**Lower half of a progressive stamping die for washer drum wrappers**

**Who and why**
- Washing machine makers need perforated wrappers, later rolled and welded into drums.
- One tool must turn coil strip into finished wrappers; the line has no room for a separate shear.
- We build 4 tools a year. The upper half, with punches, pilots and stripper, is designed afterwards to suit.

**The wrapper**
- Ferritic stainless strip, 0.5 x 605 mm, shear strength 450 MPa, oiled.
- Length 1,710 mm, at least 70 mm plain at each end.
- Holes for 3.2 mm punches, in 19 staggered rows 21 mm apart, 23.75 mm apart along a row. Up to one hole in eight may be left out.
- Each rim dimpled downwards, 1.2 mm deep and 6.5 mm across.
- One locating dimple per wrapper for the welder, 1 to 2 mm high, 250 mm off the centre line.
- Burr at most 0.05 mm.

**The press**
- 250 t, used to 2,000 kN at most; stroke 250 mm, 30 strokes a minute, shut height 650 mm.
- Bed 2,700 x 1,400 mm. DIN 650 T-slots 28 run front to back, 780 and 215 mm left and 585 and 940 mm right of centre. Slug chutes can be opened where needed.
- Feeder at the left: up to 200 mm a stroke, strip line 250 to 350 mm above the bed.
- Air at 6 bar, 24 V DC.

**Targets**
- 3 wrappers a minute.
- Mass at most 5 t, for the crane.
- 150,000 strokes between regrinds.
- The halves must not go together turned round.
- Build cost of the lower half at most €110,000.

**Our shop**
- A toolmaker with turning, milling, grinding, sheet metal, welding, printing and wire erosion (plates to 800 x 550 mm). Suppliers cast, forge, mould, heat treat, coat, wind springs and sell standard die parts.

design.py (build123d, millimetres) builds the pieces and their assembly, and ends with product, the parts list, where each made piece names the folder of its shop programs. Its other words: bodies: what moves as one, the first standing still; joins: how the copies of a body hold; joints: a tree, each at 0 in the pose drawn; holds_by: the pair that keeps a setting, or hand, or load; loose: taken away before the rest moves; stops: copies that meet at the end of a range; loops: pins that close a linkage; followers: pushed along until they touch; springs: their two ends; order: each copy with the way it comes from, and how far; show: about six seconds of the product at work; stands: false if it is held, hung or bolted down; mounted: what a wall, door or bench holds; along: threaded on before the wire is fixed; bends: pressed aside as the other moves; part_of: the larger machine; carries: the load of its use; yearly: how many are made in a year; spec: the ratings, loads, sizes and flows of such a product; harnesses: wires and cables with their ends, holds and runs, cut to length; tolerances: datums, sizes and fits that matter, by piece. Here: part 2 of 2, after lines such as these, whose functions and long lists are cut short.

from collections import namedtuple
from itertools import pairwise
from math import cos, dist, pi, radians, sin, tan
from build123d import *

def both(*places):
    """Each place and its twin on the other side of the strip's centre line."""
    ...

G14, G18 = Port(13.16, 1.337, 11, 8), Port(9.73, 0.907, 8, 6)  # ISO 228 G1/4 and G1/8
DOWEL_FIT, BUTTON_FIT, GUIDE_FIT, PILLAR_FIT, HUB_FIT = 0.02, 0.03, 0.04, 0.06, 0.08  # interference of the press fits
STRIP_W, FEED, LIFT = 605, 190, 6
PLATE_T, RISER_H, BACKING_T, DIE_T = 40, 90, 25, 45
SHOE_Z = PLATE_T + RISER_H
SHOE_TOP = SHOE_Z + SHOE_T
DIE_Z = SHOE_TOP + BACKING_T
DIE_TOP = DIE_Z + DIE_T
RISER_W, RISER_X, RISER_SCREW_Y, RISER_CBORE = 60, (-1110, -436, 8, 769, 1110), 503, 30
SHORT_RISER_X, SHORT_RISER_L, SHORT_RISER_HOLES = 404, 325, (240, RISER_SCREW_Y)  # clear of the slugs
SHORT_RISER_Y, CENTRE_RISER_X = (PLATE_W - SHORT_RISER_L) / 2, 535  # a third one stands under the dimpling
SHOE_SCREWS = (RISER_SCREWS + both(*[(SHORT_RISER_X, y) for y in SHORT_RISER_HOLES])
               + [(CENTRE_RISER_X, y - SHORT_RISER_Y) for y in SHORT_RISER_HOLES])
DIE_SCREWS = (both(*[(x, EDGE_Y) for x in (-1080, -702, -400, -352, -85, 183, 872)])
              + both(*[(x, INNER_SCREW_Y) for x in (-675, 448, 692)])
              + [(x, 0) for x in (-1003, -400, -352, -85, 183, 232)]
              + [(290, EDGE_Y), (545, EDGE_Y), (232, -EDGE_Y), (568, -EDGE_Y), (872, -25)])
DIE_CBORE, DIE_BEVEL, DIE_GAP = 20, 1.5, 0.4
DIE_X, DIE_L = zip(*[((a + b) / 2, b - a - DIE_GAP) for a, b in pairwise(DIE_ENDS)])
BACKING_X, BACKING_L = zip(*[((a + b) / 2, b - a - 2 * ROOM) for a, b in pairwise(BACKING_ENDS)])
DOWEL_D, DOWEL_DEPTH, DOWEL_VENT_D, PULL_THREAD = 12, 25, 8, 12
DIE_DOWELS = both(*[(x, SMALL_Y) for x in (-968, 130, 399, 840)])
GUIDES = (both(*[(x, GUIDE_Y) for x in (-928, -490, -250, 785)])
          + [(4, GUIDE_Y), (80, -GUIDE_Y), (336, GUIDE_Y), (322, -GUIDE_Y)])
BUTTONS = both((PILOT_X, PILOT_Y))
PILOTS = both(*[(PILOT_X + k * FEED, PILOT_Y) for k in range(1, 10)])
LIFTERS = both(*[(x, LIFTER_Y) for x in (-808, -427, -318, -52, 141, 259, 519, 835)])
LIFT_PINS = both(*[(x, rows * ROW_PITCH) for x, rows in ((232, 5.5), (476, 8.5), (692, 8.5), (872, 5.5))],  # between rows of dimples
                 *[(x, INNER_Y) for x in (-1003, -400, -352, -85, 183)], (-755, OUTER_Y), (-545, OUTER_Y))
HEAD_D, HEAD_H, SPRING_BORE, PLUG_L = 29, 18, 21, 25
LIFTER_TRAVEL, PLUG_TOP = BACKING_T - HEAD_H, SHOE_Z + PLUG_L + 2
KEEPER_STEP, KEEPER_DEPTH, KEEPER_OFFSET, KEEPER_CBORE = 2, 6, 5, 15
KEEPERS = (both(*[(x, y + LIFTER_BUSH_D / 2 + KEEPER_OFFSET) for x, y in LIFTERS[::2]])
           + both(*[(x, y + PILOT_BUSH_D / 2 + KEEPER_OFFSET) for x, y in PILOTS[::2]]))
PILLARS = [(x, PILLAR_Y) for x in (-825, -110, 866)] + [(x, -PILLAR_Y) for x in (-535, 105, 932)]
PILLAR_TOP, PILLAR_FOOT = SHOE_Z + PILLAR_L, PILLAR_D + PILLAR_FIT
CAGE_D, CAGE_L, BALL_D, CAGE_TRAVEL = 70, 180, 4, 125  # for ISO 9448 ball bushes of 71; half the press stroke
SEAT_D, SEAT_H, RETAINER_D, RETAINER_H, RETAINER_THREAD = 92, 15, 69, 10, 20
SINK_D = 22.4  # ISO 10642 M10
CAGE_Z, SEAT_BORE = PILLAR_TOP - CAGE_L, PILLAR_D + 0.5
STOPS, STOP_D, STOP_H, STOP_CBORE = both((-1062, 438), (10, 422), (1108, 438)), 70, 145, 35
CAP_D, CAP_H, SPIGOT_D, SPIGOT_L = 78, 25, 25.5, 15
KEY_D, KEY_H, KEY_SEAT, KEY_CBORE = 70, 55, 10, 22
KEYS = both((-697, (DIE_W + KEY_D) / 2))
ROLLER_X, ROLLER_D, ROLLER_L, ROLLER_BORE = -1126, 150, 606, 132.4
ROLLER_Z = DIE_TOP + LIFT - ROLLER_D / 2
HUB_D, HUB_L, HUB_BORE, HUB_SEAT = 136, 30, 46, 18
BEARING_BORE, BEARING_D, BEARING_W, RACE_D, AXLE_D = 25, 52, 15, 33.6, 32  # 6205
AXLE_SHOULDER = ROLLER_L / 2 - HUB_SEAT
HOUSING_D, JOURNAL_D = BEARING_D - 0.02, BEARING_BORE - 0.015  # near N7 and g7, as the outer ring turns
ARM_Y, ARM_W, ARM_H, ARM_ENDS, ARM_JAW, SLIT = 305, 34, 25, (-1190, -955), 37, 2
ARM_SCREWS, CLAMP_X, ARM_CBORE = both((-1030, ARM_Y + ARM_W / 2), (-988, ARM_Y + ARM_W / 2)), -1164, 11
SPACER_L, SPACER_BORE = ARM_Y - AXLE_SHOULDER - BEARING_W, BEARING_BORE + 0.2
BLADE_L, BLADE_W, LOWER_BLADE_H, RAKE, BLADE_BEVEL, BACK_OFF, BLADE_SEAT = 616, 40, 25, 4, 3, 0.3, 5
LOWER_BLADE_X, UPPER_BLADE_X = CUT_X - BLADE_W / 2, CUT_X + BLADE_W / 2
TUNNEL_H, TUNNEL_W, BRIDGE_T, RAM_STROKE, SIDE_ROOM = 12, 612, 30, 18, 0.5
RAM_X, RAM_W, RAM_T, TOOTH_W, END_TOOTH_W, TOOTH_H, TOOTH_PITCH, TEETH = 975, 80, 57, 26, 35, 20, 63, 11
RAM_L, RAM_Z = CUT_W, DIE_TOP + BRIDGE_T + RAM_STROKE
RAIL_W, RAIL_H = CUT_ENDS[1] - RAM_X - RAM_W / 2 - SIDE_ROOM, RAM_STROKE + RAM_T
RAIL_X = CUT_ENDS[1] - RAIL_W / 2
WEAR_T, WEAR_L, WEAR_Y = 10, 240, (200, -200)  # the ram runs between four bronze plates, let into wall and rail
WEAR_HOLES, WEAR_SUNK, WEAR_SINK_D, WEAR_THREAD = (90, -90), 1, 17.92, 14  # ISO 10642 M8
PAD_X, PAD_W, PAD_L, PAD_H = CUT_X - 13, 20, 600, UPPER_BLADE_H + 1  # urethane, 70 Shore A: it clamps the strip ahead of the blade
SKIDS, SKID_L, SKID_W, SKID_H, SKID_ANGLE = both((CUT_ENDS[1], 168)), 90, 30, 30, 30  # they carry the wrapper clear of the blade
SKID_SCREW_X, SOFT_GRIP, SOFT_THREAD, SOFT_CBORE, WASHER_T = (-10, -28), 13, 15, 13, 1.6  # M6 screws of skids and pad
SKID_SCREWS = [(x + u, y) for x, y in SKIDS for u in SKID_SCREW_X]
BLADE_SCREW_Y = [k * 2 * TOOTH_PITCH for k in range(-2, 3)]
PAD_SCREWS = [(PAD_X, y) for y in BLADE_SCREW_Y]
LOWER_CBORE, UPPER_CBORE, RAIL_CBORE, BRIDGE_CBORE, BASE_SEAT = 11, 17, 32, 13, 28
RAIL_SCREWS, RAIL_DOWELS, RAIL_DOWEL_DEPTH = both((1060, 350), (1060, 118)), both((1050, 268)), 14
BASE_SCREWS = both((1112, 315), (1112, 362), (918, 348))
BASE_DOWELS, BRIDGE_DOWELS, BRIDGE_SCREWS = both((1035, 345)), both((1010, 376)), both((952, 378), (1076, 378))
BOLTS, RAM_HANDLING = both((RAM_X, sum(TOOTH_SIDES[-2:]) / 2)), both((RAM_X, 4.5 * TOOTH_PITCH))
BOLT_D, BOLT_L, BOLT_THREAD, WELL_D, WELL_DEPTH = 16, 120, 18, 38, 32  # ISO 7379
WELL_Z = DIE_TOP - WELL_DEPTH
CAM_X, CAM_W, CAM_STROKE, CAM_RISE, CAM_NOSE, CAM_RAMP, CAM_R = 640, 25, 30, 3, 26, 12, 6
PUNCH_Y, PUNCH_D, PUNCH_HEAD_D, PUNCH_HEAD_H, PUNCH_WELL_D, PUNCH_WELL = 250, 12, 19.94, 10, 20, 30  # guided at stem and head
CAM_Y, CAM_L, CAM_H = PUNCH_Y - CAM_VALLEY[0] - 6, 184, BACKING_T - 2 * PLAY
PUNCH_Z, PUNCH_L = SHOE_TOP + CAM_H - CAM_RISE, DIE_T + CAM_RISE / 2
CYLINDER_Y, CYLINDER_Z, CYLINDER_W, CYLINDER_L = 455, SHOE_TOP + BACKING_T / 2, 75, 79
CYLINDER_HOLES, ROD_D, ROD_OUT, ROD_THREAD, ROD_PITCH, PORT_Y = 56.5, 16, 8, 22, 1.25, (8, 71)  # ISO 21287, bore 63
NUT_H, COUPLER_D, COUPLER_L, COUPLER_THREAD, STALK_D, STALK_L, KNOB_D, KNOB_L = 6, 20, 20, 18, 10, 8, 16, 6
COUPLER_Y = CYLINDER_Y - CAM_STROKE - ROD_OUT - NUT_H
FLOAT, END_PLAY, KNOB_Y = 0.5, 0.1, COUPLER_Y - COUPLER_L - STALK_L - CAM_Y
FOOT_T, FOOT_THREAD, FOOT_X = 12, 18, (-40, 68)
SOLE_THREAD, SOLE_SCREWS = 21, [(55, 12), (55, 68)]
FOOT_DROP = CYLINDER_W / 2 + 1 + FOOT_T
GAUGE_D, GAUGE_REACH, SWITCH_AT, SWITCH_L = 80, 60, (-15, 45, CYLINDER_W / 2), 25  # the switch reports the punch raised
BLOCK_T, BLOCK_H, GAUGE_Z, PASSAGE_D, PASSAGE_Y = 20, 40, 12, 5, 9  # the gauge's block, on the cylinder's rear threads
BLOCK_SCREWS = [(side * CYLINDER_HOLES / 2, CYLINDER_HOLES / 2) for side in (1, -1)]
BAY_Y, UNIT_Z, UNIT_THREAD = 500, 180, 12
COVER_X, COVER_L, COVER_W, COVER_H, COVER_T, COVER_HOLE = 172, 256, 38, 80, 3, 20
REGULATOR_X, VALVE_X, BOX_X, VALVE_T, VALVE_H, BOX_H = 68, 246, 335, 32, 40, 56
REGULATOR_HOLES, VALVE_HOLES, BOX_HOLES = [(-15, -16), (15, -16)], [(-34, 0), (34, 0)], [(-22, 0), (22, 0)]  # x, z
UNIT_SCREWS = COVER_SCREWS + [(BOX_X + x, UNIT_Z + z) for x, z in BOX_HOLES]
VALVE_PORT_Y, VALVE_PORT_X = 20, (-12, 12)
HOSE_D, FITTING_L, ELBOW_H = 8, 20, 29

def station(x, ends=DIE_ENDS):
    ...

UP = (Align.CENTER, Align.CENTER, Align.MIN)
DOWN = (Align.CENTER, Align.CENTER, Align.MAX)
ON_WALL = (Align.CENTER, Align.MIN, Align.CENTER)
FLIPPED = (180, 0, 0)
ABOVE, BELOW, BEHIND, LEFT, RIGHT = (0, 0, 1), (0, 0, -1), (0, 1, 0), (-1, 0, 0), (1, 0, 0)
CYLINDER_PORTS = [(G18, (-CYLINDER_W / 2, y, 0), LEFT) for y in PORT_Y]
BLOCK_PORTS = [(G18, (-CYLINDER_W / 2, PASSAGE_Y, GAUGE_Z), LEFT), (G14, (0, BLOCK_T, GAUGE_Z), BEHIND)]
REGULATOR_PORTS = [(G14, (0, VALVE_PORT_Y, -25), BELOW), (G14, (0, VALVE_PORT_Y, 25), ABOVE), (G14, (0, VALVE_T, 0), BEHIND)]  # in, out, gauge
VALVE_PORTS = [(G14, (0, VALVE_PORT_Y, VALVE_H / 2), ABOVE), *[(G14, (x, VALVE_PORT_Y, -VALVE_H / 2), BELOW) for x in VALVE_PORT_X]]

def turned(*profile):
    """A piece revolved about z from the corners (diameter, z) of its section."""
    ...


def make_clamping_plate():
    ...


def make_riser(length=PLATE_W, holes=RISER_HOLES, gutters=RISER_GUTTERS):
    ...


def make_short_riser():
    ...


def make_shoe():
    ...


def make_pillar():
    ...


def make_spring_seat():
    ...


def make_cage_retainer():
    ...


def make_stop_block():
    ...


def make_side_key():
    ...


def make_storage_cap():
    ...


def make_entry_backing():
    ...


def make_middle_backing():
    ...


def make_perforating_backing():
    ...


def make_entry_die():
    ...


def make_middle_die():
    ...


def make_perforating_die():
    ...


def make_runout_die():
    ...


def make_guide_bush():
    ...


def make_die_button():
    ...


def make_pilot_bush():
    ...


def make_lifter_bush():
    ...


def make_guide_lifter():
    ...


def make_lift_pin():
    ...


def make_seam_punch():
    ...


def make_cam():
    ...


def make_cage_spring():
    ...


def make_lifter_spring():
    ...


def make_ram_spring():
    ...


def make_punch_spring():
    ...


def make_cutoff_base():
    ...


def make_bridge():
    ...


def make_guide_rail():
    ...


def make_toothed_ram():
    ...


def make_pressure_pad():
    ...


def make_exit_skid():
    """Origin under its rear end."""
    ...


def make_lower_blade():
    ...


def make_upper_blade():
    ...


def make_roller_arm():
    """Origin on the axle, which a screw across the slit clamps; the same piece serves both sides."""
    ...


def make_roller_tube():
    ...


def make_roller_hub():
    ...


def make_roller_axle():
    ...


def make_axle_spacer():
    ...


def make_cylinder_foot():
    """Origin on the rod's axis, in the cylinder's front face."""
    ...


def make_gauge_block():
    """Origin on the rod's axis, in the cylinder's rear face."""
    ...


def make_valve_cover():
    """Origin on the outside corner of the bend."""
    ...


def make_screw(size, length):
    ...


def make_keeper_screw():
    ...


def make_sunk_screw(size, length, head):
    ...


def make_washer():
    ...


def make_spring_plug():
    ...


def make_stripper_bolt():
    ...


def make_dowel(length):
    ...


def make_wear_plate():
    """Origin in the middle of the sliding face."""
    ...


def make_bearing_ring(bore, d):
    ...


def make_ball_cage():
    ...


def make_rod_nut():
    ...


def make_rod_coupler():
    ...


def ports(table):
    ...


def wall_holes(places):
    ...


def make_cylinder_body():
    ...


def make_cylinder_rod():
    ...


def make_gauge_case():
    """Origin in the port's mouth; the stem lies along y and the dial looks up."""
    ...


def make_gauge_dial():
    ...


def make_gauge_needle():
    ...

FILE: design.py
def make_regulator():
    with BuildPart() as piece:
        Box(40, VALVE_T, 50, align=ON_WALL)
        with Locations(Location((20, VALVE_T / 2, 0), (0, 90, 0))):  # locking knob
            Cylinder(14, 40, align=UP)
        ports(REGULATOR_PORTS)
        wall_holes(REGULATOR_HOLES)
    return piece.part


def make_valve():
    with BuildPart() as piece:
        Box(80, VALVE_T, VALVE_H, align=ON_WALL)
        with Locations((-62, 3, 0)):  # coil
            Box(44, 26, 30, align=ON_WALL)
        with Locations((-22, VALVE_PORT_Y, VALVE_H / 2), (22, VALVE_PORT_Y, VALVE_H / 2)):  # exhaust silencers
            Cylinder(6, 10, align=UP)
        ports(VALVE_PORTS)
        wall_holes(VALVE_HOLES)
    return piece.part


def make_junction_box():
    with BuildPart() as piece:
        Box(62, VALVE_T + COVER_T, BOX_H, align=ON_WALL)
        fillet(piece.edges().filter_by(Axis.Y), 4)
        with Locations((18, 18, -BOX_H / 2)):  # M12 socket for the press control
            Cylinder(6, 12, align=DOWN)
        wall_holes(BOX_HOLES)
    return piece.part


def make_fitting():
    return turned((6, -G18.stud), (G18.d, -G18.stud), (G18.d, 0), (14, 0), (14, FITTING_L), (HOSE_D, FITTING_L), (HOSE_D, 4), (6, 4))


def make_speed_control():
    with BuildPart() as piece:
        add(make_fitting())
        with Locations(Location((-5, 0, FITTING_L / 2), (0, -90, 0))):  # throttle needle
            Cylinder(4, 12, align=UP)
    return piece.part


def make_elbow():
    """The hose leaves along +x."""
    with BuildPart() as piece:
        Cylinder(G14.d / 2, G14.stud, align=DOWN)
        Cylinder(8.5, ELBOW_H + 8, align=UP)
        with Locations(Location((0, 0, ELBOW_H), (0, 90, 0))):
            Cylinder(7, FITTING_L, align=UP)
            Cylinder(HOSE_D / 2, FITTING_L, align=UP, mode=Mode.SUBTRACT)
        with Locations((0, 0, ELBOW_H + 5)):
            Cylinder(3, 2 * ELBOW_H, align=DOWN, mode=Mode.SUBTRACT)
    return piece.part


def at(places, z, piece, turn=(0, 0, 0)):
    return [Location((x, y, z), turn) * piece for x, y in places]


def on_axle(y, piece):
    """A copy at each end of the roller, its z pointing outward."""
    return [Location((ROLLER_X, side * y, ROLLER_Z), (-90 * side, 0, 0)) * piece for side in (1, -1)]


CYLINDER = Pos(CAM_X, CYLINDER_Y, CYLINDER_Z)
REGULATOR, VALVE, BOX = Pos(REGULATOR_X, BAY_Y + COVER_T, UNIT_Z), Pos(VALVE_X, BAY_Y + COVER_T, UNIT_Z), Pos(BOX_X, BAY_Y, UNIT_Z)
BLOCK = CYLINDER * Pos(0, CYLINDER_L, 0)
WEAR_PLATES = [Location((RAM_X - side * RAM_W / 2, y, DIE_TOP + BRIDGE_T + RAIL_H / 2), (0, 90 * side, 0)) for side in (1, -1) for y in WEAR_Y]
GAUGE, INLET = BLOCK * Pos(0, BLOCK_T, GAUGE_Z), REGULATOR * Pos(REGULATOR_PORTS[0][1])
FITTINGS = [unit * Plane(mouth, z_dir=out).location for unit, (_, mouth, out) in zip((CYLINDER, CYLINDER, BLOCK), CYLINDER_PORTS + BLOCK_PORTS)]
ELBOWS = [unit * Plane(mouth, (cos(radians(swivel)), sin(radians(swivel)), 0), out).location
          for unit, (_, mouth, out), swivel in zip([VALVE] * 3 + [REGULATOR] * 2, VALVE_PORTS + REGULATOR_PORTS[1:], (135, 46, 28, 80, 0))]

if __name__ == "__main__":
    short_riser, screw_m8, screw_m4, throttle, elbow = make_short_riser(), make_screw(8, 25), make_screw(4, 45), make_speed_control(), make_elbow()
    station_screw, station_dowel, block_screw, screw_m10 = make_screw(16, 60), make_dowel(50), make_screw(8, 35), make_screw(10, 30)
    wear_plate, wear_screw, screw_m6, washer = make_wear_plate(), make_sunk_screw(8, 20, WEAR_SINK_D), make_screw(6, 25), make_washer()
    assembly = Compound(children=[
        Location() * make_clamping_plate(),  # Clamping plate-1
        *at([(x, 0) for x in RISER_X], PLATE_T, make_riser()),  # Riser
        *[Location((SHORT_RISER_X, s * SHORT_RISER_Y, PLATE_T), (0, 0, 90 - 90 * s)) * short_riser for s in (1, -1)],  # Short riser
        Pos(CENTRE_RISER_X, 0, PLATE_T) * short_riser,  # Short riser-3
        Pos(0, 0, SHOE_Z) * make_shoe(),  # Shoe-1
        *at(SHOE_SCREWS, SHOE_TOP - RISER_CBORE, make_screw(20, 180)),  # Shoe screw
        *at(PILLARS, SHOE_Z, make_pillar()),  # Pillar
        *at(PILLARS, SHOE_TOP, make_spring_seat()),  # Spring seat
        *at(PILLARS, SHOE_TOP + SEAT_H, make_cage_spring()),  # Cage spring
        *at(PILLARS, CAGE_Z, make_ball_cage()),  # Ball cage
        *at(PILLARS, PILLAR_TOP, make_cage_retainer()),  # Cage retainer
        *at(PILLARS, PILLAR_TOP + RETAINER_H, make_sunk_screw(10, 25, SINK_D)),  # Retainer screw
        *at(STOPS, SHOE_TOP, make_stop_block()),  # Stop block
        *at(STOPS, SHOE_TOP + STOP_H - STOP_CBORE, make_screw(16, 140)),  # Stop screw
        *at(STOPS, SHOE_TOP + STOP_H, make_storage_cap()),  # Storage cap
        *at(KEYS, SHOE_TOP - KEY_SEAT, make_side_key()),  # Side key
        *at(KEYS, SHOE_TOP - KEY_SEAT + KEY_H - KEY_CBORE, make_screw(20, 60)),  # Key screw
        Pos(BACKING_X[0], 0, SHOE_TOP) * make_entry_backing(),  # Entry backing-1
        Pos(BACKING_X[1], 0, SHOE_TOP) * make_middle_backing(),  # Middle backing-1
        Pos(BACKING_X[2], 0, SHOE_TOP) * make_perforating_backing(),  # Perforating backing-1
        Pos(DIE_X[0], 0, DIE_Z) * make_entry_die(),  # Entry die-1
        Pos(DIE_X[1], 0, DIE_Z) * make_middle_die(),  # Middle die-1
        Pos(DIE_X[2], 0, DIE_Z) * make_perforating_die(),  # Perforating die-1
        Pos(DIE_X[3], 0, DIE_Z) * make_runout_die(),  # Runout die-1
        *at(DIE_SCREWS, DIE_TOP - DIE_CBORE, make_screw(16, 80)),  # Die screw
        *at(DIE_DOWELS, SHOE_TOP - DOWEL_DEPTH, make_dowel(80)),  # Die dowel
        *at(GUIDES, DIE_Z, make_guide_bush()),  # Guide bush
        *at(BUTTONS, DIE_Z, make_die_button()),  # Die button
        *at(PILOTS, DIE_Z, make_pilot_bush()),  # Pilot bush
        *at(LIFTERS, DIE_Z, make_lifter_bush()),  # Lifter bush
        *at(KEEPERS, DIE_TOP - KEEPER_DEPTH, make_keeper_screw()),  # Keeper screw
        *at(LIFTERS, DIE_Z, make_guide_lifter()),  # Guide lifter
        *at(LIFT_PINS, DIE_Z, make_lift_pin()),  # Lift pin
        *at(LIFTERS + LIFT_PINS, PLUG_TOP, make_lifter_spring()),  # Lifter spring
        *at(LIFTERS + LIFT_PINS, PLUG_TOP - PLUG_L, make_spring_plug(), FLIPPED),  # Spring plug
        Pos(RAM_X, 0, SHOE_TOP) * make_cutoff_base(),  # Cutoff base-1
        Pos(LOWER_BLADE_X, 0, DIE_TOP - LOWER_BLADE_H) * make_lower_blade(),  # Lower blade-1
        *at([(LOWER_BLADE_X, y) for y in BLADE_SCREW_Y], DIE_TOP - LOWER_CBORE, screw_m10),  # Lower blade screw
        *at(SKIDS, DIE_TOP - LOWER_BLADE_H, make_exit_skid()),  # Exit skid
        *at(SKID_SCREWS, DIE_TOP - LOWER_BLADE_H + SOFT_GRIP, washer),  # Skid washer
        *at(SKID_SCREWS, DIE_TOP - LOWER_BLADE_H + SOFT_GRIP + WASHER_T, screw_m6),  # Skid screw
        Pos(RAM_X, 0, DIE_TOP) * make_bridge(),  # Bridge-1
        *at(BRIDGE_SCREWS, DIE_TOP + BRIDGE_T - BRIDGE_CBORE, make_screw(12, 35)),  # Bridge screw
        Pos(RAIL_X, 0, DIE_TOP + BRIDGE_T) * make_guide_rail(),  # Guide rail-1
        *[place * wear_plate for place in WEAR_PLATES],  # Wear plate
        *[place * Pos(0, y, -WEAR_SUNK) * wear_screw for place in WEAR_PLATES for y in WEAR_HOLES],  # Wear plate screw
        *at(BASE_SCREWS, SHOE_TOP + BASE_SEAT, station_screw),  # Station screw
        *at(RAIL_SCREWS, RAM_Z + RAM_T - RAIL_CBORE, station_screw),  # Station screw
        *at(BASE_DOWELS, SHOE_TOP - DOWEL_DEPTH, station_dowel),  # Station dowel
        *at(BRIDGE_DOWELS, DIE_TOP - DOWEL_DEPTH, station_dowel),  # Station dowel
        *at(RAIL_DOWELS, DIE_TOP + BRIDGE_T - RAIL_DOWEL_DEPTH, station_dowel),  # Station dowel
        Pos(RAM_X, 0, RAM_Z) * make_toothed_ram(),  # Toothed ram-1
        Pos(UPPER_BLADE_X, 0, DIE_TOP + TUNNEL_H) * make_upper_blade(),  # Upper blade-1
        *at([(UPPER_BLADE_X, y) for y in BLADE_SCREW_Y], DIE_TOP + TUNNEL_H + UPPER_CBORE, make_screw(10, 40), FLIPPED),  # Upper blade screw
        Pos(PAD_X, 0, RAM_Z + BLADE_SEAT - PAD_H) * make_pressure_pad(),  # Pressure pad-1
        *at(PAD_SCREWS, RAM_Z + BLADE_SEAT - SOFT_GRIP, washer, FLIPPED),  # Pad washer
        *at(PAD_SCREWS, RAM_Z + BLADE_SEAT - SOFT_GRIP - WASHER_T, screw_m6, FLIPPED),  # Pad screw
        *at(BOLTS, WELL_Z, make_ram_spring()),  # Ram spring
        *at(BOLTS, WELL_Z, make_stripper_bolt()),  # Stripper bolt
        *at(both((ROLLER_X, ARM_Y + ARM_W / 2)), ROLLER_Z, make_roller_arm()),  # Roller arm
        *at(ARM_SCREWS + both((CLAMP_X, ARM_Y + ARM_W / 2)), DIE_TOP + ARM_H - ARM_CBORE, make_screw(10, 100)),  # Arm screw
        on_axle(0, make_roller_axle())[0],  # Roller axle-1
        on_axle(0, make_roller_tube())[0],  # Roller tube-1
        *on_axle(ROLLER_L / 2 - HUB_L, make_roller_hub()),  # Roller hub
        *on_axle(AXLE_SHOULDER, make_bearing_ring(BEARING_BORE, RACE_D)),  # Inner ring
        *on_axle(AXLE_SHOULDER, make_bearing_ring(RACE_D + 0.1, BEARING_D)),  # Outer ring
        *on_axle(ARM_Y - SPACER_L, make_axle_spacer()),  # Axle spacer
        Pos(CAM_X, CAM_Y, SHOE_TOP) * make_cam(),  # Cam-1
        Pos(CAM_X, PUNCH_Y, PUNCH_Z) * make_seam_punch(),  # Seam punch-1
        Pos(CAM_X, PUNCH_Y, PUNCH_Z + PUNCH_HEAD_H) * make_punch_spring(),  # Punch spring-1
        CYLINDER * make_cylinder_foot(),  # Cylinder foot-1
        CYLINDER * make_cylinder_body(),  # Cylinder body-1
        CYLINDER * Location((0, -CAM_STROKE, 0), (90, 0, 0)) * make_cylinder_rod(),  # Cylinder rod-1
        CYLINDER * Location((0, -CAM_STROKE - ROD_OUT, 0), (90, 0, 0)) * make_rod_nut(),  # Rod nut-1
        Location((CAM_X, COUPLER_Y, CYLINDER_Z), (90, 0, 0)) * make_rod_coupler(),  # Rod coupler-1
        *[CYLINDER * Rot(90, 0, 0) * Pos(0, 0, FOOT_T) * p * screw_m8 for p in GridLocations(CYLINDER_HOLES, CYLINDER_HOLES, 2, 2)],  # Foot screw
        *[CYLINDER * Pos(x, y, FOOT_T - FOOT_DROP) * screw_m10 for x, y in SOLE_SCREWS],  # Sole screw
        BLOCK * make_gauge_block(),  # Gauge block-1
        *[BLOCK * Location((x, BLOCK_T, z), (-90, 0, 0)) * block_screw for x, z in BLOCK_SCREWS],  # Block screw
        GAUGE * make_gauge_case(),  # Gauge case-1
        GAUGE * Pos(0, GAUGE_REACH, 15) * make_gauge_dial(),  # Gauge dial-1
        GAUGE * Location((0, GAUGE_REACH, 16), (0, 0, 130)) * make_gauge_needle(),  # Gauge needle-1
        Pos(COVER_X, BAY_Y, SHOE_TOP) * make_valve_cover(),  # Valve cover-1
        REGULATOR * make_regulator(),  # Regulator-1
        VALVE * make_valve(),  # Solenoid valve-1
        BOX * make_junction_box(),  # Junction box-1
        *[Location((x, BAY_Y + COVER_T + VALVE_T, z), (-90, 0, 0)) * screw_m4 for x, z in UNIT_SCREWS],  # Unit screw
        *[place * throttle for place in FITTINGS[:2]],  # Speed control
        FITTINGS[2] * make_fitting(),  # Fitting-1
        *[place * elbow for place in ELBOWS],  # Elbow
    ])


def copies(name, last, first=1):
    """Names of a piece's copies, up to a number or for a list of places."""
    return [f"{name}-{k}" for k in range(first, (last if isinstance(last, int) else len(last)) + 1)]


def made(material, finish, *names, **more):
    return {name: {"folder": name.lower().replace(" ", "_"), "material": material, "finish": finish, **more} for name in names}


def thread(male, d, pitch, start, way, length):
    return {"male": male, "d": d, "pitch": pitch, "from": list(start), "to": list(Vector(start) + Vector(way) * length)}


def port_threads(table):
    return [thread(False, port.d, port.pitch, mouth, out, -port.depth) for port, mouth, out in table]


def unit(name, material, finish, grams, threads=()):
    return {"bought": name, "material": material, "finish": finish, "grams": grams, "threads": list(threads)}


def die_at(x, y):
    return DIES[station(x)]


def put(names, travel, way=ABOVE):
    return {"put": names, "from": list(way), "travel": travel}


def from_both_ends(travel, *names):
    return [put([f"{name}-{k}" for name in names], travel, (0, side, 0)) for k, side in ((1, 1), (2, -1))]


def elbow_end(k):
    place = ELBOWS[k - 1] * Pos(FITTING_L, 0, ELBOW_H)
    return {"on": f"Elbow-{k}", "by": "fitting", "at": place.position, "out": place.x_axis.direction}


def fitting_end(k):
    place = FITTINGS[k - 1] * Pos(0, 0, FITTING_L)
    return {"on": HOSE_FITTINGS[k - 1], "by": "fitting", "at": place.position, "out": place.z_axis.direction}


def hose(name, colour, start, end, *way):
    return {"name": name, "runs": [["in", *way, "out"]], "ends": {"in": start, "out": end},
            "cables": [{"kind": f"{colour} PU hose 8x5", "d": HOSE_D, "from": "in", "to": "out"}]}


def lead(name, on, start, out, socket_x, pins, amps, *way):
    """A unit's two-core lead, plugged into the junction box. M8 to IEC 61076-2-104: pin 1 is +24 V, 3 is 0 V, 4 the signal."""
    return {"name": name, "runs": [["unit", *way, "box"]],
            "ends": {"unit": {"on": on, "by": "lead", "at": start.position, "out": out},
                     "box": {"on": "Junction box-1", "by": "M8 3", "keyed": "label", "at": (BOX * Pos(socket_x, 12, -BOX_H / 2)).position, "out": BELOW}},
            "cables": [{"kind": "2x0.25 white cable", "d": 3.5, "from": "unit", "to": "box",
                        "cores": [[f"{name} +", "1", pins[0], "brown", amps], [f"{name} -", "2", pins[1], "blue", amps]]}]}


DIES = ["Entry die-1", "Middle die-1", "Perforating die-1", "Runout die-1"]
HOSE_FITTINGS = [*copies("Speed control", 2), "Fitting-1"]
AIR_CYLINDER = "compact air cylinder ISO 21287, 63 x 30, 10 bar, with end bumpers and 24 V reed switch"
PRESSURE_GAUGE = "pressure gauge 80 mm, 0-16 bar, G1/4 with thread sealant"
PRESSED_IN = {name: die_at(*place) for name, place in zip(copies("Guide bush", GUIDES) + copies("Die button", BUTTONS), GUIDES + BUTTONS)}

# What the upper half presses down against springs
Sprung = namedtuple("Sprung", "name copy place travel spring seat foot top_stop")
SPRUNG_LIFTERS = [Sprung(f"lifter {k}", copy, place, LIFTER_TRAVEL, f"Lifter spring-{k}", PLUG_TOP, DIE_Z - HEAD_H,
                         f"Lifter bush-{k}" if place in LIFTERS else die_at(*place))
                  for k, (copy, place) in enumerate(zip(copies("Guide lifter", LIFTERS) + copies("Lift pin", LIFT_PINS), LIFTERS + LIFT_PINS), 1)]
SPRUNG_CAGES = [Sprung(f"cage {k}", f"Ball cage-{k}", place, CAGE_TRAVEL, f"Cage spring-{k}", SHOE_TOP + SEAT_H, CAGE_Z, f"Cage retainer-{k}")
                for k, place in enumerate(PILLARS, 1)]
SPRUNG = SPRUNG_LIFTERS + SPRUNG_CAGES
SPARE = 0.5  # blocks under the upper shoe meet the stop blocks before lifters and ram bottom
SHUT, OPEN = {s.name: SPARE - s.travel for s in SPRUNG}, {s.name: 0 for s in SPRUNG}
CAPS = {f"cap {k}": place for k, place in enumerate(STOPS, 1)}  # taken off before the die is run
PERFORATING_N, PIERCING_N, CUTOFF_N, AIR_BAR = 600000, 90000, 15000, 5  # at 450 MPa shear, with dimpling and stripping
CYLINDER_N = round(AIR_BAR / 10 * pi / 4 * (63 ** 2 - ROD_D ** 2), -1)
FEED_TURN = round(FEED / radians(ROLLER_D / 2))

product = {
    "name": "Progressive stamping die for washer drum wrappers, lower half",
    "yearly": 4,
    "part_of": "press tool in a 250 t press",
    "pieces": {
        **made("mild steel S235", "#d9542b paint", "Clamping plate", "Riser", "Short riser"),
        **made("mild steel S235", "#c23a2e paint", "Valve cover"),
        **made("mild steel S235", "chrome", "Roller tube"),
        **made("steel C45", "steel", "Shoe", "Side key", "Spring seat", "Cutoff base", "Bridge", "Guide rail",
               "Roller arm", "Roller axle", "Roller hub", "Axle spacer"),
        **made("steel C45", "blackened steel", "Stop block", "Cage retainer", "Cylinder foot"),
        **made("steel C45", "blackened steel", "Gauge block", threads=port_threads(BLOCK_PORTS)),
        **made("steel C45", "#ee1c2e paint", "Storage cap"),
        **made("alloy steel 42CrMo4", "steel", "Entry die", "Middle die", "Runout die", "Toothed ram",
               "Entry backing", "Middle backing", "Perforating backing"),
        **made("bearing steel 100Cr6", "steel", "Pillar", "Guide bush"),
        **made("tool steel O1", "steel", "Pilot bush", "Lifter bush", "Guide lifter", "Lift pin", "Cam"),
        **made("tool steel D2", "steel", "Perforating die", "Lower blade", "Upper blade", "Seam punch"),
        **made("high-speed steel M2", "steel", "Die button"),
        **made("spring steel", "blackened steel", "Cage spring", "Lifter spring", "Ram spring", "Punch spring"),
        **made("rubber PU", "#c98a2b rubber", "Pressure pad"),
        **made("acetal (POM)", "white plastic", "Exit skid"),
        **{name: {"bought": size, "finish": "blackened steel"} for name, size in {
            "Shoe screw": "ISO4762 M20x180", "Key screw": "ISO4762 M20x60", "Stop screw": "ISO4762 M16x140",
            "Die screw": "ISO4762 M16x80", "Station screw": "ISO4762 M16x60", "Bridge screw": "ISO4762 M12x35",
            "Arm screw": "ISO4762 M10x100", "Unit screw": "ISO4762 M4x45"}.items()},
        **{name: {"bought": f"{size} with thread lock", "finish": "blackened steel"} for name, size in {
            "Upper blade screw": "ISO4762 M10x40", "Lower blade screw": "ISO4762 M10x30", "Sole screw": "ISO4762 M10x30", "Foot screw": "ISO4762 M8x25",
            "Block screw": "ISO4762 M8x35", "Retainer screw": "ISO10642 M10x25", "Spring plug": "ISO4026 M24x25",
            "Wear plate screw": "ISO10642 M8x20", "Pad screw": "ISO4762 M6x25", "Skid screw": "ISO4762 M6x25"}.items()},
        **{name: unit(f"hardened dowel pin 12x{length} with pull thread (ISO 8735)", "steel", "steel", grams,
                      [thread(False, 6, 1, (0, 0, length), BELOW, PULL_THREAD)]) for name, length, grams in (("Die dowel", 80, 68), ("Station dowel", 50, 41))},
        "Wear plate": unit("self-lubricating wear plate 75 x 240 x 10, bronze with graphite, ground", "bronze", "bronze", 1400),
        "Rod coupler": unit("floating rod coupler M12x1.25 for a T-slot", "steel", "steel", 45, [thread(False, 12, ROD_PITCH, (0, 0, 0), ABOVE, COUPLER_THREAD)]),
        **dict.fromkeys(("Skid washer", "Pad washer"), {"bought": "ISO7089 M6"}),
        "Rod nut": {"bought": "ISO4035 M12x1.25"},
        **dict.fromkeys(("Inner ring", "Outer ring"), {"bought": "BEARING 6205, sealed"}),
        "Keeper screw": unit("flanged button screw M6x12 (ISO 7380-2) with thread lock", "steel", "blackened steel", 5,
                             [thread(True, 6, 1, (0, 0, 0), BELOW, 12)]),
        "Stripper bolt": unit("shoulder screw 16x120, M12 (ISO 7379) with thread lock", "steel", "blackened steel", 240,
                              [thread(True, 12, 1.75, (0, 0, 0), BELOW, BOLT_THREAD)]),
        "Ball cage": unit("ball cage for guide pillar 63 x 180, 4 mm balls", "aluminium", "aluminium", 450),
        "Cylinder body": unit(AIR_CYLINDER, "aluminium", "aluminium", 800, port_threads(CYLINDER_PORTS) + [
            thread(False, 8, 1.25, (p.position.X, y, p.position.Y), BEHIND, depth)
            for y, depth in ((0, FOOT_THREAD), (CYLINDER_L, -FOOT_THREAD)) for p in GridLocations(CYLINDER_HOLES, CYLINDER_HOLES, 2, 2)]),
        "Cylinder rod": unit(AIR_CYLINDER, "steel", "chrome", 125, [thread(True, 12, ROD_PITCH, (0, 0, ROD_OUT), (0, 0, 1), ROD_THREAD)]),
        "Gauge case": unit(PRESSURE_GAUGE, "steel", "steel", 180, [thread(True, G14.d, G14.pitch, (0, 0, 0), BEHIND, -G14.stud)]),
        "Gauge dial": unit(PRESSURE_GAUGE, "aluminium", "white paint", 10),
        "Gauge needle": unit(PRESSURE_GAUGE, "aluminium", "black paint", 1),
        "Regulator": unit("air regulator with strainer, G1/4, 0.5-8 bar", "aluminium", "black paint", 160, port_threads(REGULATOR_PORTS)),
        "Solenoid valve": unit("5/2 solenoid valve G1/4, 24 V 3 W, with silencers", "aluminium", "aluminium", 260, port_threads(VALVE_PORTS)),
        "Junction box": unit("sensor and actuator junction box 24 V with M12 socket", "plastic", "black plastic", 90),
        **{name: unit(f"push-in {kind} x 8 with sealing ring", "brass", "black plastic", grams, [thread(True, port.d, port.pitch, (0, 0, 0), BELOW, port.stud)])
           for name, kind, grams, port in (("Fitting", "fitting G1/8", 14, G18), ("Elbow", "swivel elbow G1/4", 28, G14),
                                           ("Speed control", "meter-out throttle fitting G1/8", 22, G18))},
    },
    "bodies": {
        "frame": ["Shoe-1"],
        "roller": ["Roller tube-1", *copies("Roller hub", 2), *copies("Outer ring", 2)],
        "ram": ["Toothed ram-1", "Upper blade-1", "Pressure pad-1", *copies("Upper blade screw", BLADE_SCREW_Y),
                *copies("Pad washer", PAD_SCREWS), *copies("Pad screw", PAD_SCREWS)],
        "rod": ["Cylinder rod-1", "Rod nut-1", "Rod coupler-1"],
        "cam": ["Cam-1"],
        "punch": ["Seam punch-1"],
        **{s.name: [s.copy] for s in SPRUNG},
        **{name: [copy] for name, copy in zip(CAPS, copies("Storage cap", STOPS))},
    },
    "joins": [
        # Dowels are m6 in H7, driven into both plates
        *[[name, "Shoe-1", "press"] for name in copies("Pillar", PILLARS) + copies("Die dowel", DIE_DOWELS)],
        *[[f"Station dowel-{k + 1}", ("Shoe-1", "Cutoff base-1", "Bridge-1")[k // 2], "press"] for k in range(6)],
        *[[name, die, "press"] for name, die in PRESSED_IN.items()],
        *[join for k in (1, 2) for join in ([f"Roller hub-{k}", "Roller tube-1", "press"], [f"Outer ring-{k}", f"Roller hub-{k}", "press"],
                                            [f"Roller arm-{k}", "Roller axle-1", "clamp"])],
        ["Gauge dial-1", "Gauge case-1", "glue"], ["Gauge needle-1", "Gauge case-1", "press"],
    ],
    "joints": [
        {"name": "roller", "type": "hinge", "on": "frame", "moves": "roller", "at": [ROLLER_X, 0, ROLLER_Z], "axis": [0, 1, 0]},
        {"name": "ram", "type": "slide", "on": "frame", "moves": "ram", "at": [RAM_X, 0, RAM_Z], "axis": [0, 0, 1], "range": [-RAM_STROKE, 0]},
        {"name": "rod", "type": "slide", "on": "frame", "moves": "rod", "at": [CAM_X, CYLINDER_Y, CYLINDER_Z], "axis": [0, 1, 0], "range": [0, CAM_STROKE]},
        {"name": "cam", "type": "slide", "on": "frame", "moves": "cam", "at": [CAM_X, PUNCH_Y, CYLINDER_Z], "axis": [0, 1, 0], "range": [0, CAM_STROKE]},
        {"name": "punch", "type": "slide", "on": "frame", "moves": "punch", "at": [CAM_X, PUNCH_Y, DIE_TOP], "axis": [0, 0, 1], "range": [0, CAM_RISE]},
        # The upper half moves a cage, and ends its travel by landing on the stop blocks
        *[{"name": s.name, "type": "slide", "on": "frame", "moves": s.name, "at": [*s.place, s.foot], "axis": [0, 0, 1],
           "range": [-s.travel, 0], **({"holds_by": "load"} if s in SPRUNG_CAGES else {})} for s in SPRUNG],
        *[{"name": name, "type": "slide", "on": "frame", "moves": name, "at": [*place, SHOE_TOP + STOP_H], "axis": [0, 0, 1],
           "range": [0, 2 * SPIGOT_L], "loose": True} for name, place in CAPS.items()],
    ],
    "stops": [
        {"joint": "ram", "at": 0, "between": ["Toothed ram-1", "Stripper bolt-1"]},
        {"joint": "ram", "at": -RAM_STROKE, "between": ["Toothed ram-1", "Bridge-1"]},
        {"joint": "rod", "at": CAM_STROKE, "between": ["Cylinder rod-1", "Cylinder body-1"]},  # its piston, on the end cap
        *[{"joint": s.name, "at": 0, "between": [s.copy, s.top_stop]} for s in SPRUNG],
        *[{"joint": s.name, "at": -s.travel, "between": [s.copy, "Shoe-1"]} for s in SPRUNG_LIFTERS],
    ],
    "loops": [{"between": ["cam", "rod"], "type": "slot", "at": [CAM_X, CAM_Y + KNOB_Y - KNOB_L / 2, CYLINDER_Z], "axis": [1, 0, 0], "along": [0, 0, 1]}],
    "followers": [{"joint": "punch", "between": ["Seam punch-1", "Cam-1"], "toward": -1}],
    "bends": [["Pressure pad-1", "Lower blade-1"]],
    "springs": [
        *[{"copy": s.spring, "from": ["frame", [*s.place, s.seat]], "to": [s.name, [*s.place, s.foot]]} for s in SPRUNG],
        *[{"copy": name, "from": ["frame", [*place, WELL_Z]], "to": ["ram", [*place, RAM_Z + BLADE_SEAT]]}
          for name, place in zip(copies("Ram spring", BOLTS), BOLTS)],
        {"copy": "Punch spring-1", "from": ["punch", [CAM_X, PUNCH_Y, PUNCH_Z + PUNCH_HEAD_H]], "to": ["frame", [CAM_X, PUNCH_Y, DIE_Z + PUNCH_WELL]]},
    ],
    "harnesses": [
        hose("Supply hose", "blue", elbow_end(4), elbow_end(1), 205, [110, 588, 232], [170, 575, 230]),
        hose("Advance hose", "blue", elbow_end(2), fitting_end(2), 372, [325, 570, 165], [450, 562, 225]),
        hose("Return hose", "black", elbow_end(3), fitting_end(1), 382, [380, 560, 160], [450, 554, 222], [510, 495, 232]),
        hose("Gauge hose", "black", elbow_end(5), fitting_end(3), 516, [250, 588, 195], [430, 585, 235]),
        lead("Coil lead", "Solenoid valve-1", VALVE * Pos(-62, 7, -15), BELOW, -22, ("4", "3"), 0.13, 175, [250, 508, 110]),
        lead("Switch lead", "Cylinder body-1", CYLINDER * Pos(SWITCH_AT) * Pos(-3, 4, 4), LEFT, -4, ("1", "4"), 0.01,
             450, [530, 515, 250], [385, 538, 234], [362, 545, 208], [365, 540, 110]),
    ],
    "order": [
        {"put": ["Clamping plate-1"]},
        put(copies("Riser", RISER_X) + copies("Short riser", 3), 20),
        {"group": "shoe", "steps": [{"put": ["Shoe-1"]}, put(copies("Spring plug", SPRUNG_LIFTERS), 30, BELOW), put(copies("Pillar", PILLARS), 100)]},
        put(["@shoe"], 20),
        put(copies("Shoe screw", SHOE_SCREWS), 220),
        put(["Entry backing-1", "Middle backing-1", "Perforating backing-1"], 450),
        put(["Cam-1"], 30),
        {"group": "cam drive", "steps": [
            {"put": ["Cylinder body-1", "Cylinder rod-1"]}, put(["Rod nut-1"], 30, (0, -1, 0)),
            put(["Cylinder foot-1"], 150, (0, -1, 0)), put(copies("Foot screw", 4), 50, (0, -1, 0)), put(["Rod coupler-1"], 30, (0, -1, 0))]},
        put(["@cam drive"], 80),
        put(copies("Sole screw", SOLE_SCREWS), 110),
        put(copies("Lifter spring", SPRUNG_LIFTERS), 100),
        put([s.copy for s in SPRUNG_LIFTERS] + ["Seam punch-1"], 20),
        put(["Punch spring-1"], 50),
        *[{"group": f"station {k}", "steps": [{"put": [die]}, put([name for name in PRESSED_IN if PRESSED_IN[name] == die], 50)]}
          for k, die in enumerate(DIES, 1)],
        *[put([f"@station {k}"], 420) for k in (1, 2, 3, 4)],
        put(copies("Die dowel", DIE_DOWELS), 100),
        put(copies("Die screw", DIE_SCREWS), 110),
        put(copies("Pilot bush", PILOTS), 50),
        put(copies("Lifter bush", LIFTERS), 80),
        put(copies("Keeper screw", KEEPERS), 50),
        put(["Cutoff base-1"], 420),
        put(copies("Station dowel", 2) + copies("Station screw", BASE_SCREWS), 110),
        put(["Lower blade-1", *copies("Exit skid", SKIDS)], 30),
        put(copies("Skid washer", SKID_SCREWS), 30),
        put(copies("Lower blade screw", BLADE_SCREW_Y) + copies("Skid screw", SKID_SCREWS), 50),
        {"group": "bridge", "steps": [{"put": ["Bridge-1"]}, put(copies("Wear plate", 2), 80), put(copies("Wear plate screw", 4), 30, RIGHT)]},
        put(["@bridge"], 350),
        put(copies("Station dowel", 4, 3) + copies("Bridge screw", BRIDGE_SCREWS), 130),
        {"group": "rail", "steps": [{"put": ["Guide rail-1"]}, put(copies("Wear plate", 4, 3), 80), put(copies("Wear plate screw", 8, 5), 30, LEFT)]},
        put(["@rail"], 80),
        put(copies("Station dowel", 6, 5) + copies("Station screw", 10, 7), 110),
        put(copies("Ram spring", BOLTS), 120),
        {"group": "ram", "steps": [{"put": ["Toothed ram-1"]}, put(["Upper blade-1", "Pressure pad-1"], 10, BELOW), put(copies("Pad washer", PAD_SCREWS), 40, BELOW),
                                   put(copies("Upper blade screw", BLADE_SCREW_Y) + copies("Pad screw", PAD_SCREWS), 70, BELOW)]},
        put(["@ram"], 110),
        put(copies("Stripper bolt", BOLTS), 170),
        {"group": "roller", "steps": [
            {"put": ["Roller tube-1"]}, *from_both_ends(40, "Roller hub"), put(["Roller axle-1"], 650, BEHIND),
            *from_both_ends(60, "Inner ring", "Outer ring"), *from_both_ends(50, "Axle spacer"), *from_both_ends(40, "Roller arm")]},
        put(["@roller"], 160),
        put(copies("Arm screw", 6), 120),
        put(copies("Side key", KEYS) + copies("Stop block", STOPS), 200),
        put(copies("Key screw", KEYS) + copies("Stop screw", STOPS), 200),
        put(copies("Storage cap", STOPS), 30),
        *[put(copies(name, PILLARS), 420) for name in ("Spring seat", "Cage spring", "Ball cage", "Cage retainer", "Retainer screw")],
        put(["Gauge block-1"], 30, BEHIND),
        put(copies("Block screw", BLOCK_SCREWS), 50, BEHIND),
        put(["Gauge case-1", "Gauge dial-1", "Gauge needle-1"], 30, BEHIND),
        put(HOSE_FITTINGS, 20, LEFT),
        {"group": "valves", "steps": [
            {"put": ["Valve cover-1"]}, put(["Regulator-1", "Solenoid valve-1"], 50, BEHIND), put(["Elbow-5"], 20, BEHIND),
            put(["Elbow-1", "Elbow-4"], 40), put(copies("Elbow", 3, 2), 20, BELOW)]},
        put(["@valves"], 70, BEHIND),
        put(["Junction box-1"], 70, BEHIND),
        put(copies("Unit screw", UNIT_SCREWS), 80, BEHIND),
    ],
    "show": [
        {"move": dict.fromkeys(CAPS, 2 * SPIGOT_L), "seconds": 0.5},
        {"move": {"roller": FEED_TURN, "rod": CAM_STROKE}, "seconds": 0.6},
        {"move": SHUT, "seconds": 0.7},
        {"move": OPEN, "seconds": 0.7},
        {"move": {"roller": 2 * FEED_TURN, "rod": 0}, "seconds": 0.6},
        {"move": SHUT, "seconds": 0.7},
        {"move": OPEN, "seconds": 0.7},
        {"move": {"roller": 3 * FEED_TURN}, "seconds": 0.6},
        {"move": {**SHUT, "ram": SPARE - RAM_STROKE}, "seconds": 0.7},
        {"move": {**OPEN, "ram": 0}, "seconds": 0.7},
    ],
    "stands": False,
    "mounted": ["Clamping plate-1"],
    "carries": [{"on": [DIES[2]], "newtons": PERFORATING_N}, {"on": [DIES[0]], "newtons": PIERCING_N}],
    "tolerances": {
        # Reamed together at a trial assembly, once the cutting gap and the ram's play are set with feelers
        "together": [["Shoe", "Cutoff base"], ["Cutoff base", "Bridge"], ["Bridge", "Guide rail"]],
        "Roller tube": {"features": [{"at": [HUB_D / 2, 0, side * (ROLLER_L - HUB_L) / 2], "size": "JS7"} for side in (1, -1)]},
        "Roller hub": {"features": [{"at": [(HUB_D + HUB_FIT) / 2, 0, HUB_L / 2], "size": "js7"}, {"at": [HOUSING_D / 2, 0, HUB_L / 2], "size": "JS7"}]},
        "Roller axle": {"features": [{"at": [JOURNAL_D / 2, 0, side * ARM_Y], "size": "js7"} for side in (1, -1)]},
    },
    "spec": {
        "size": [2370, 1200, PILLAR_TOP + RETAINER_H], "grams": 3800000, "volts": 24, "watts": 3,  # fused in the press control
        "mates": [["Regulator-1", "G1/4 port", INLET.position, BELOW], ["Shoe-1", "M36"]],
        # The cam lifts the punch against its spring while the die is open; its flat nose then takes the blow
        "work": [{"drive": "rod", "by": "fluid", "out": "punch", "travel": CAM_RISE, "newtons": 60, "rated": CYLINDER_N}],
        "flows": [{"of": "air", "bar": AIR_BAR, "bore": PASSAGE_D, "in": (INLET * Pos(0, 0, 2)).position, "out": (end * Pos(0, 0, -G18.stud - 1)).position}
                  for end in FITTINGS[1:]],
        "loads": [{"joint": "ram", "newtons": CUTOFF_N}, {"in": "Cylinder body-1", "bar": AIR_BAR}],
    },
}
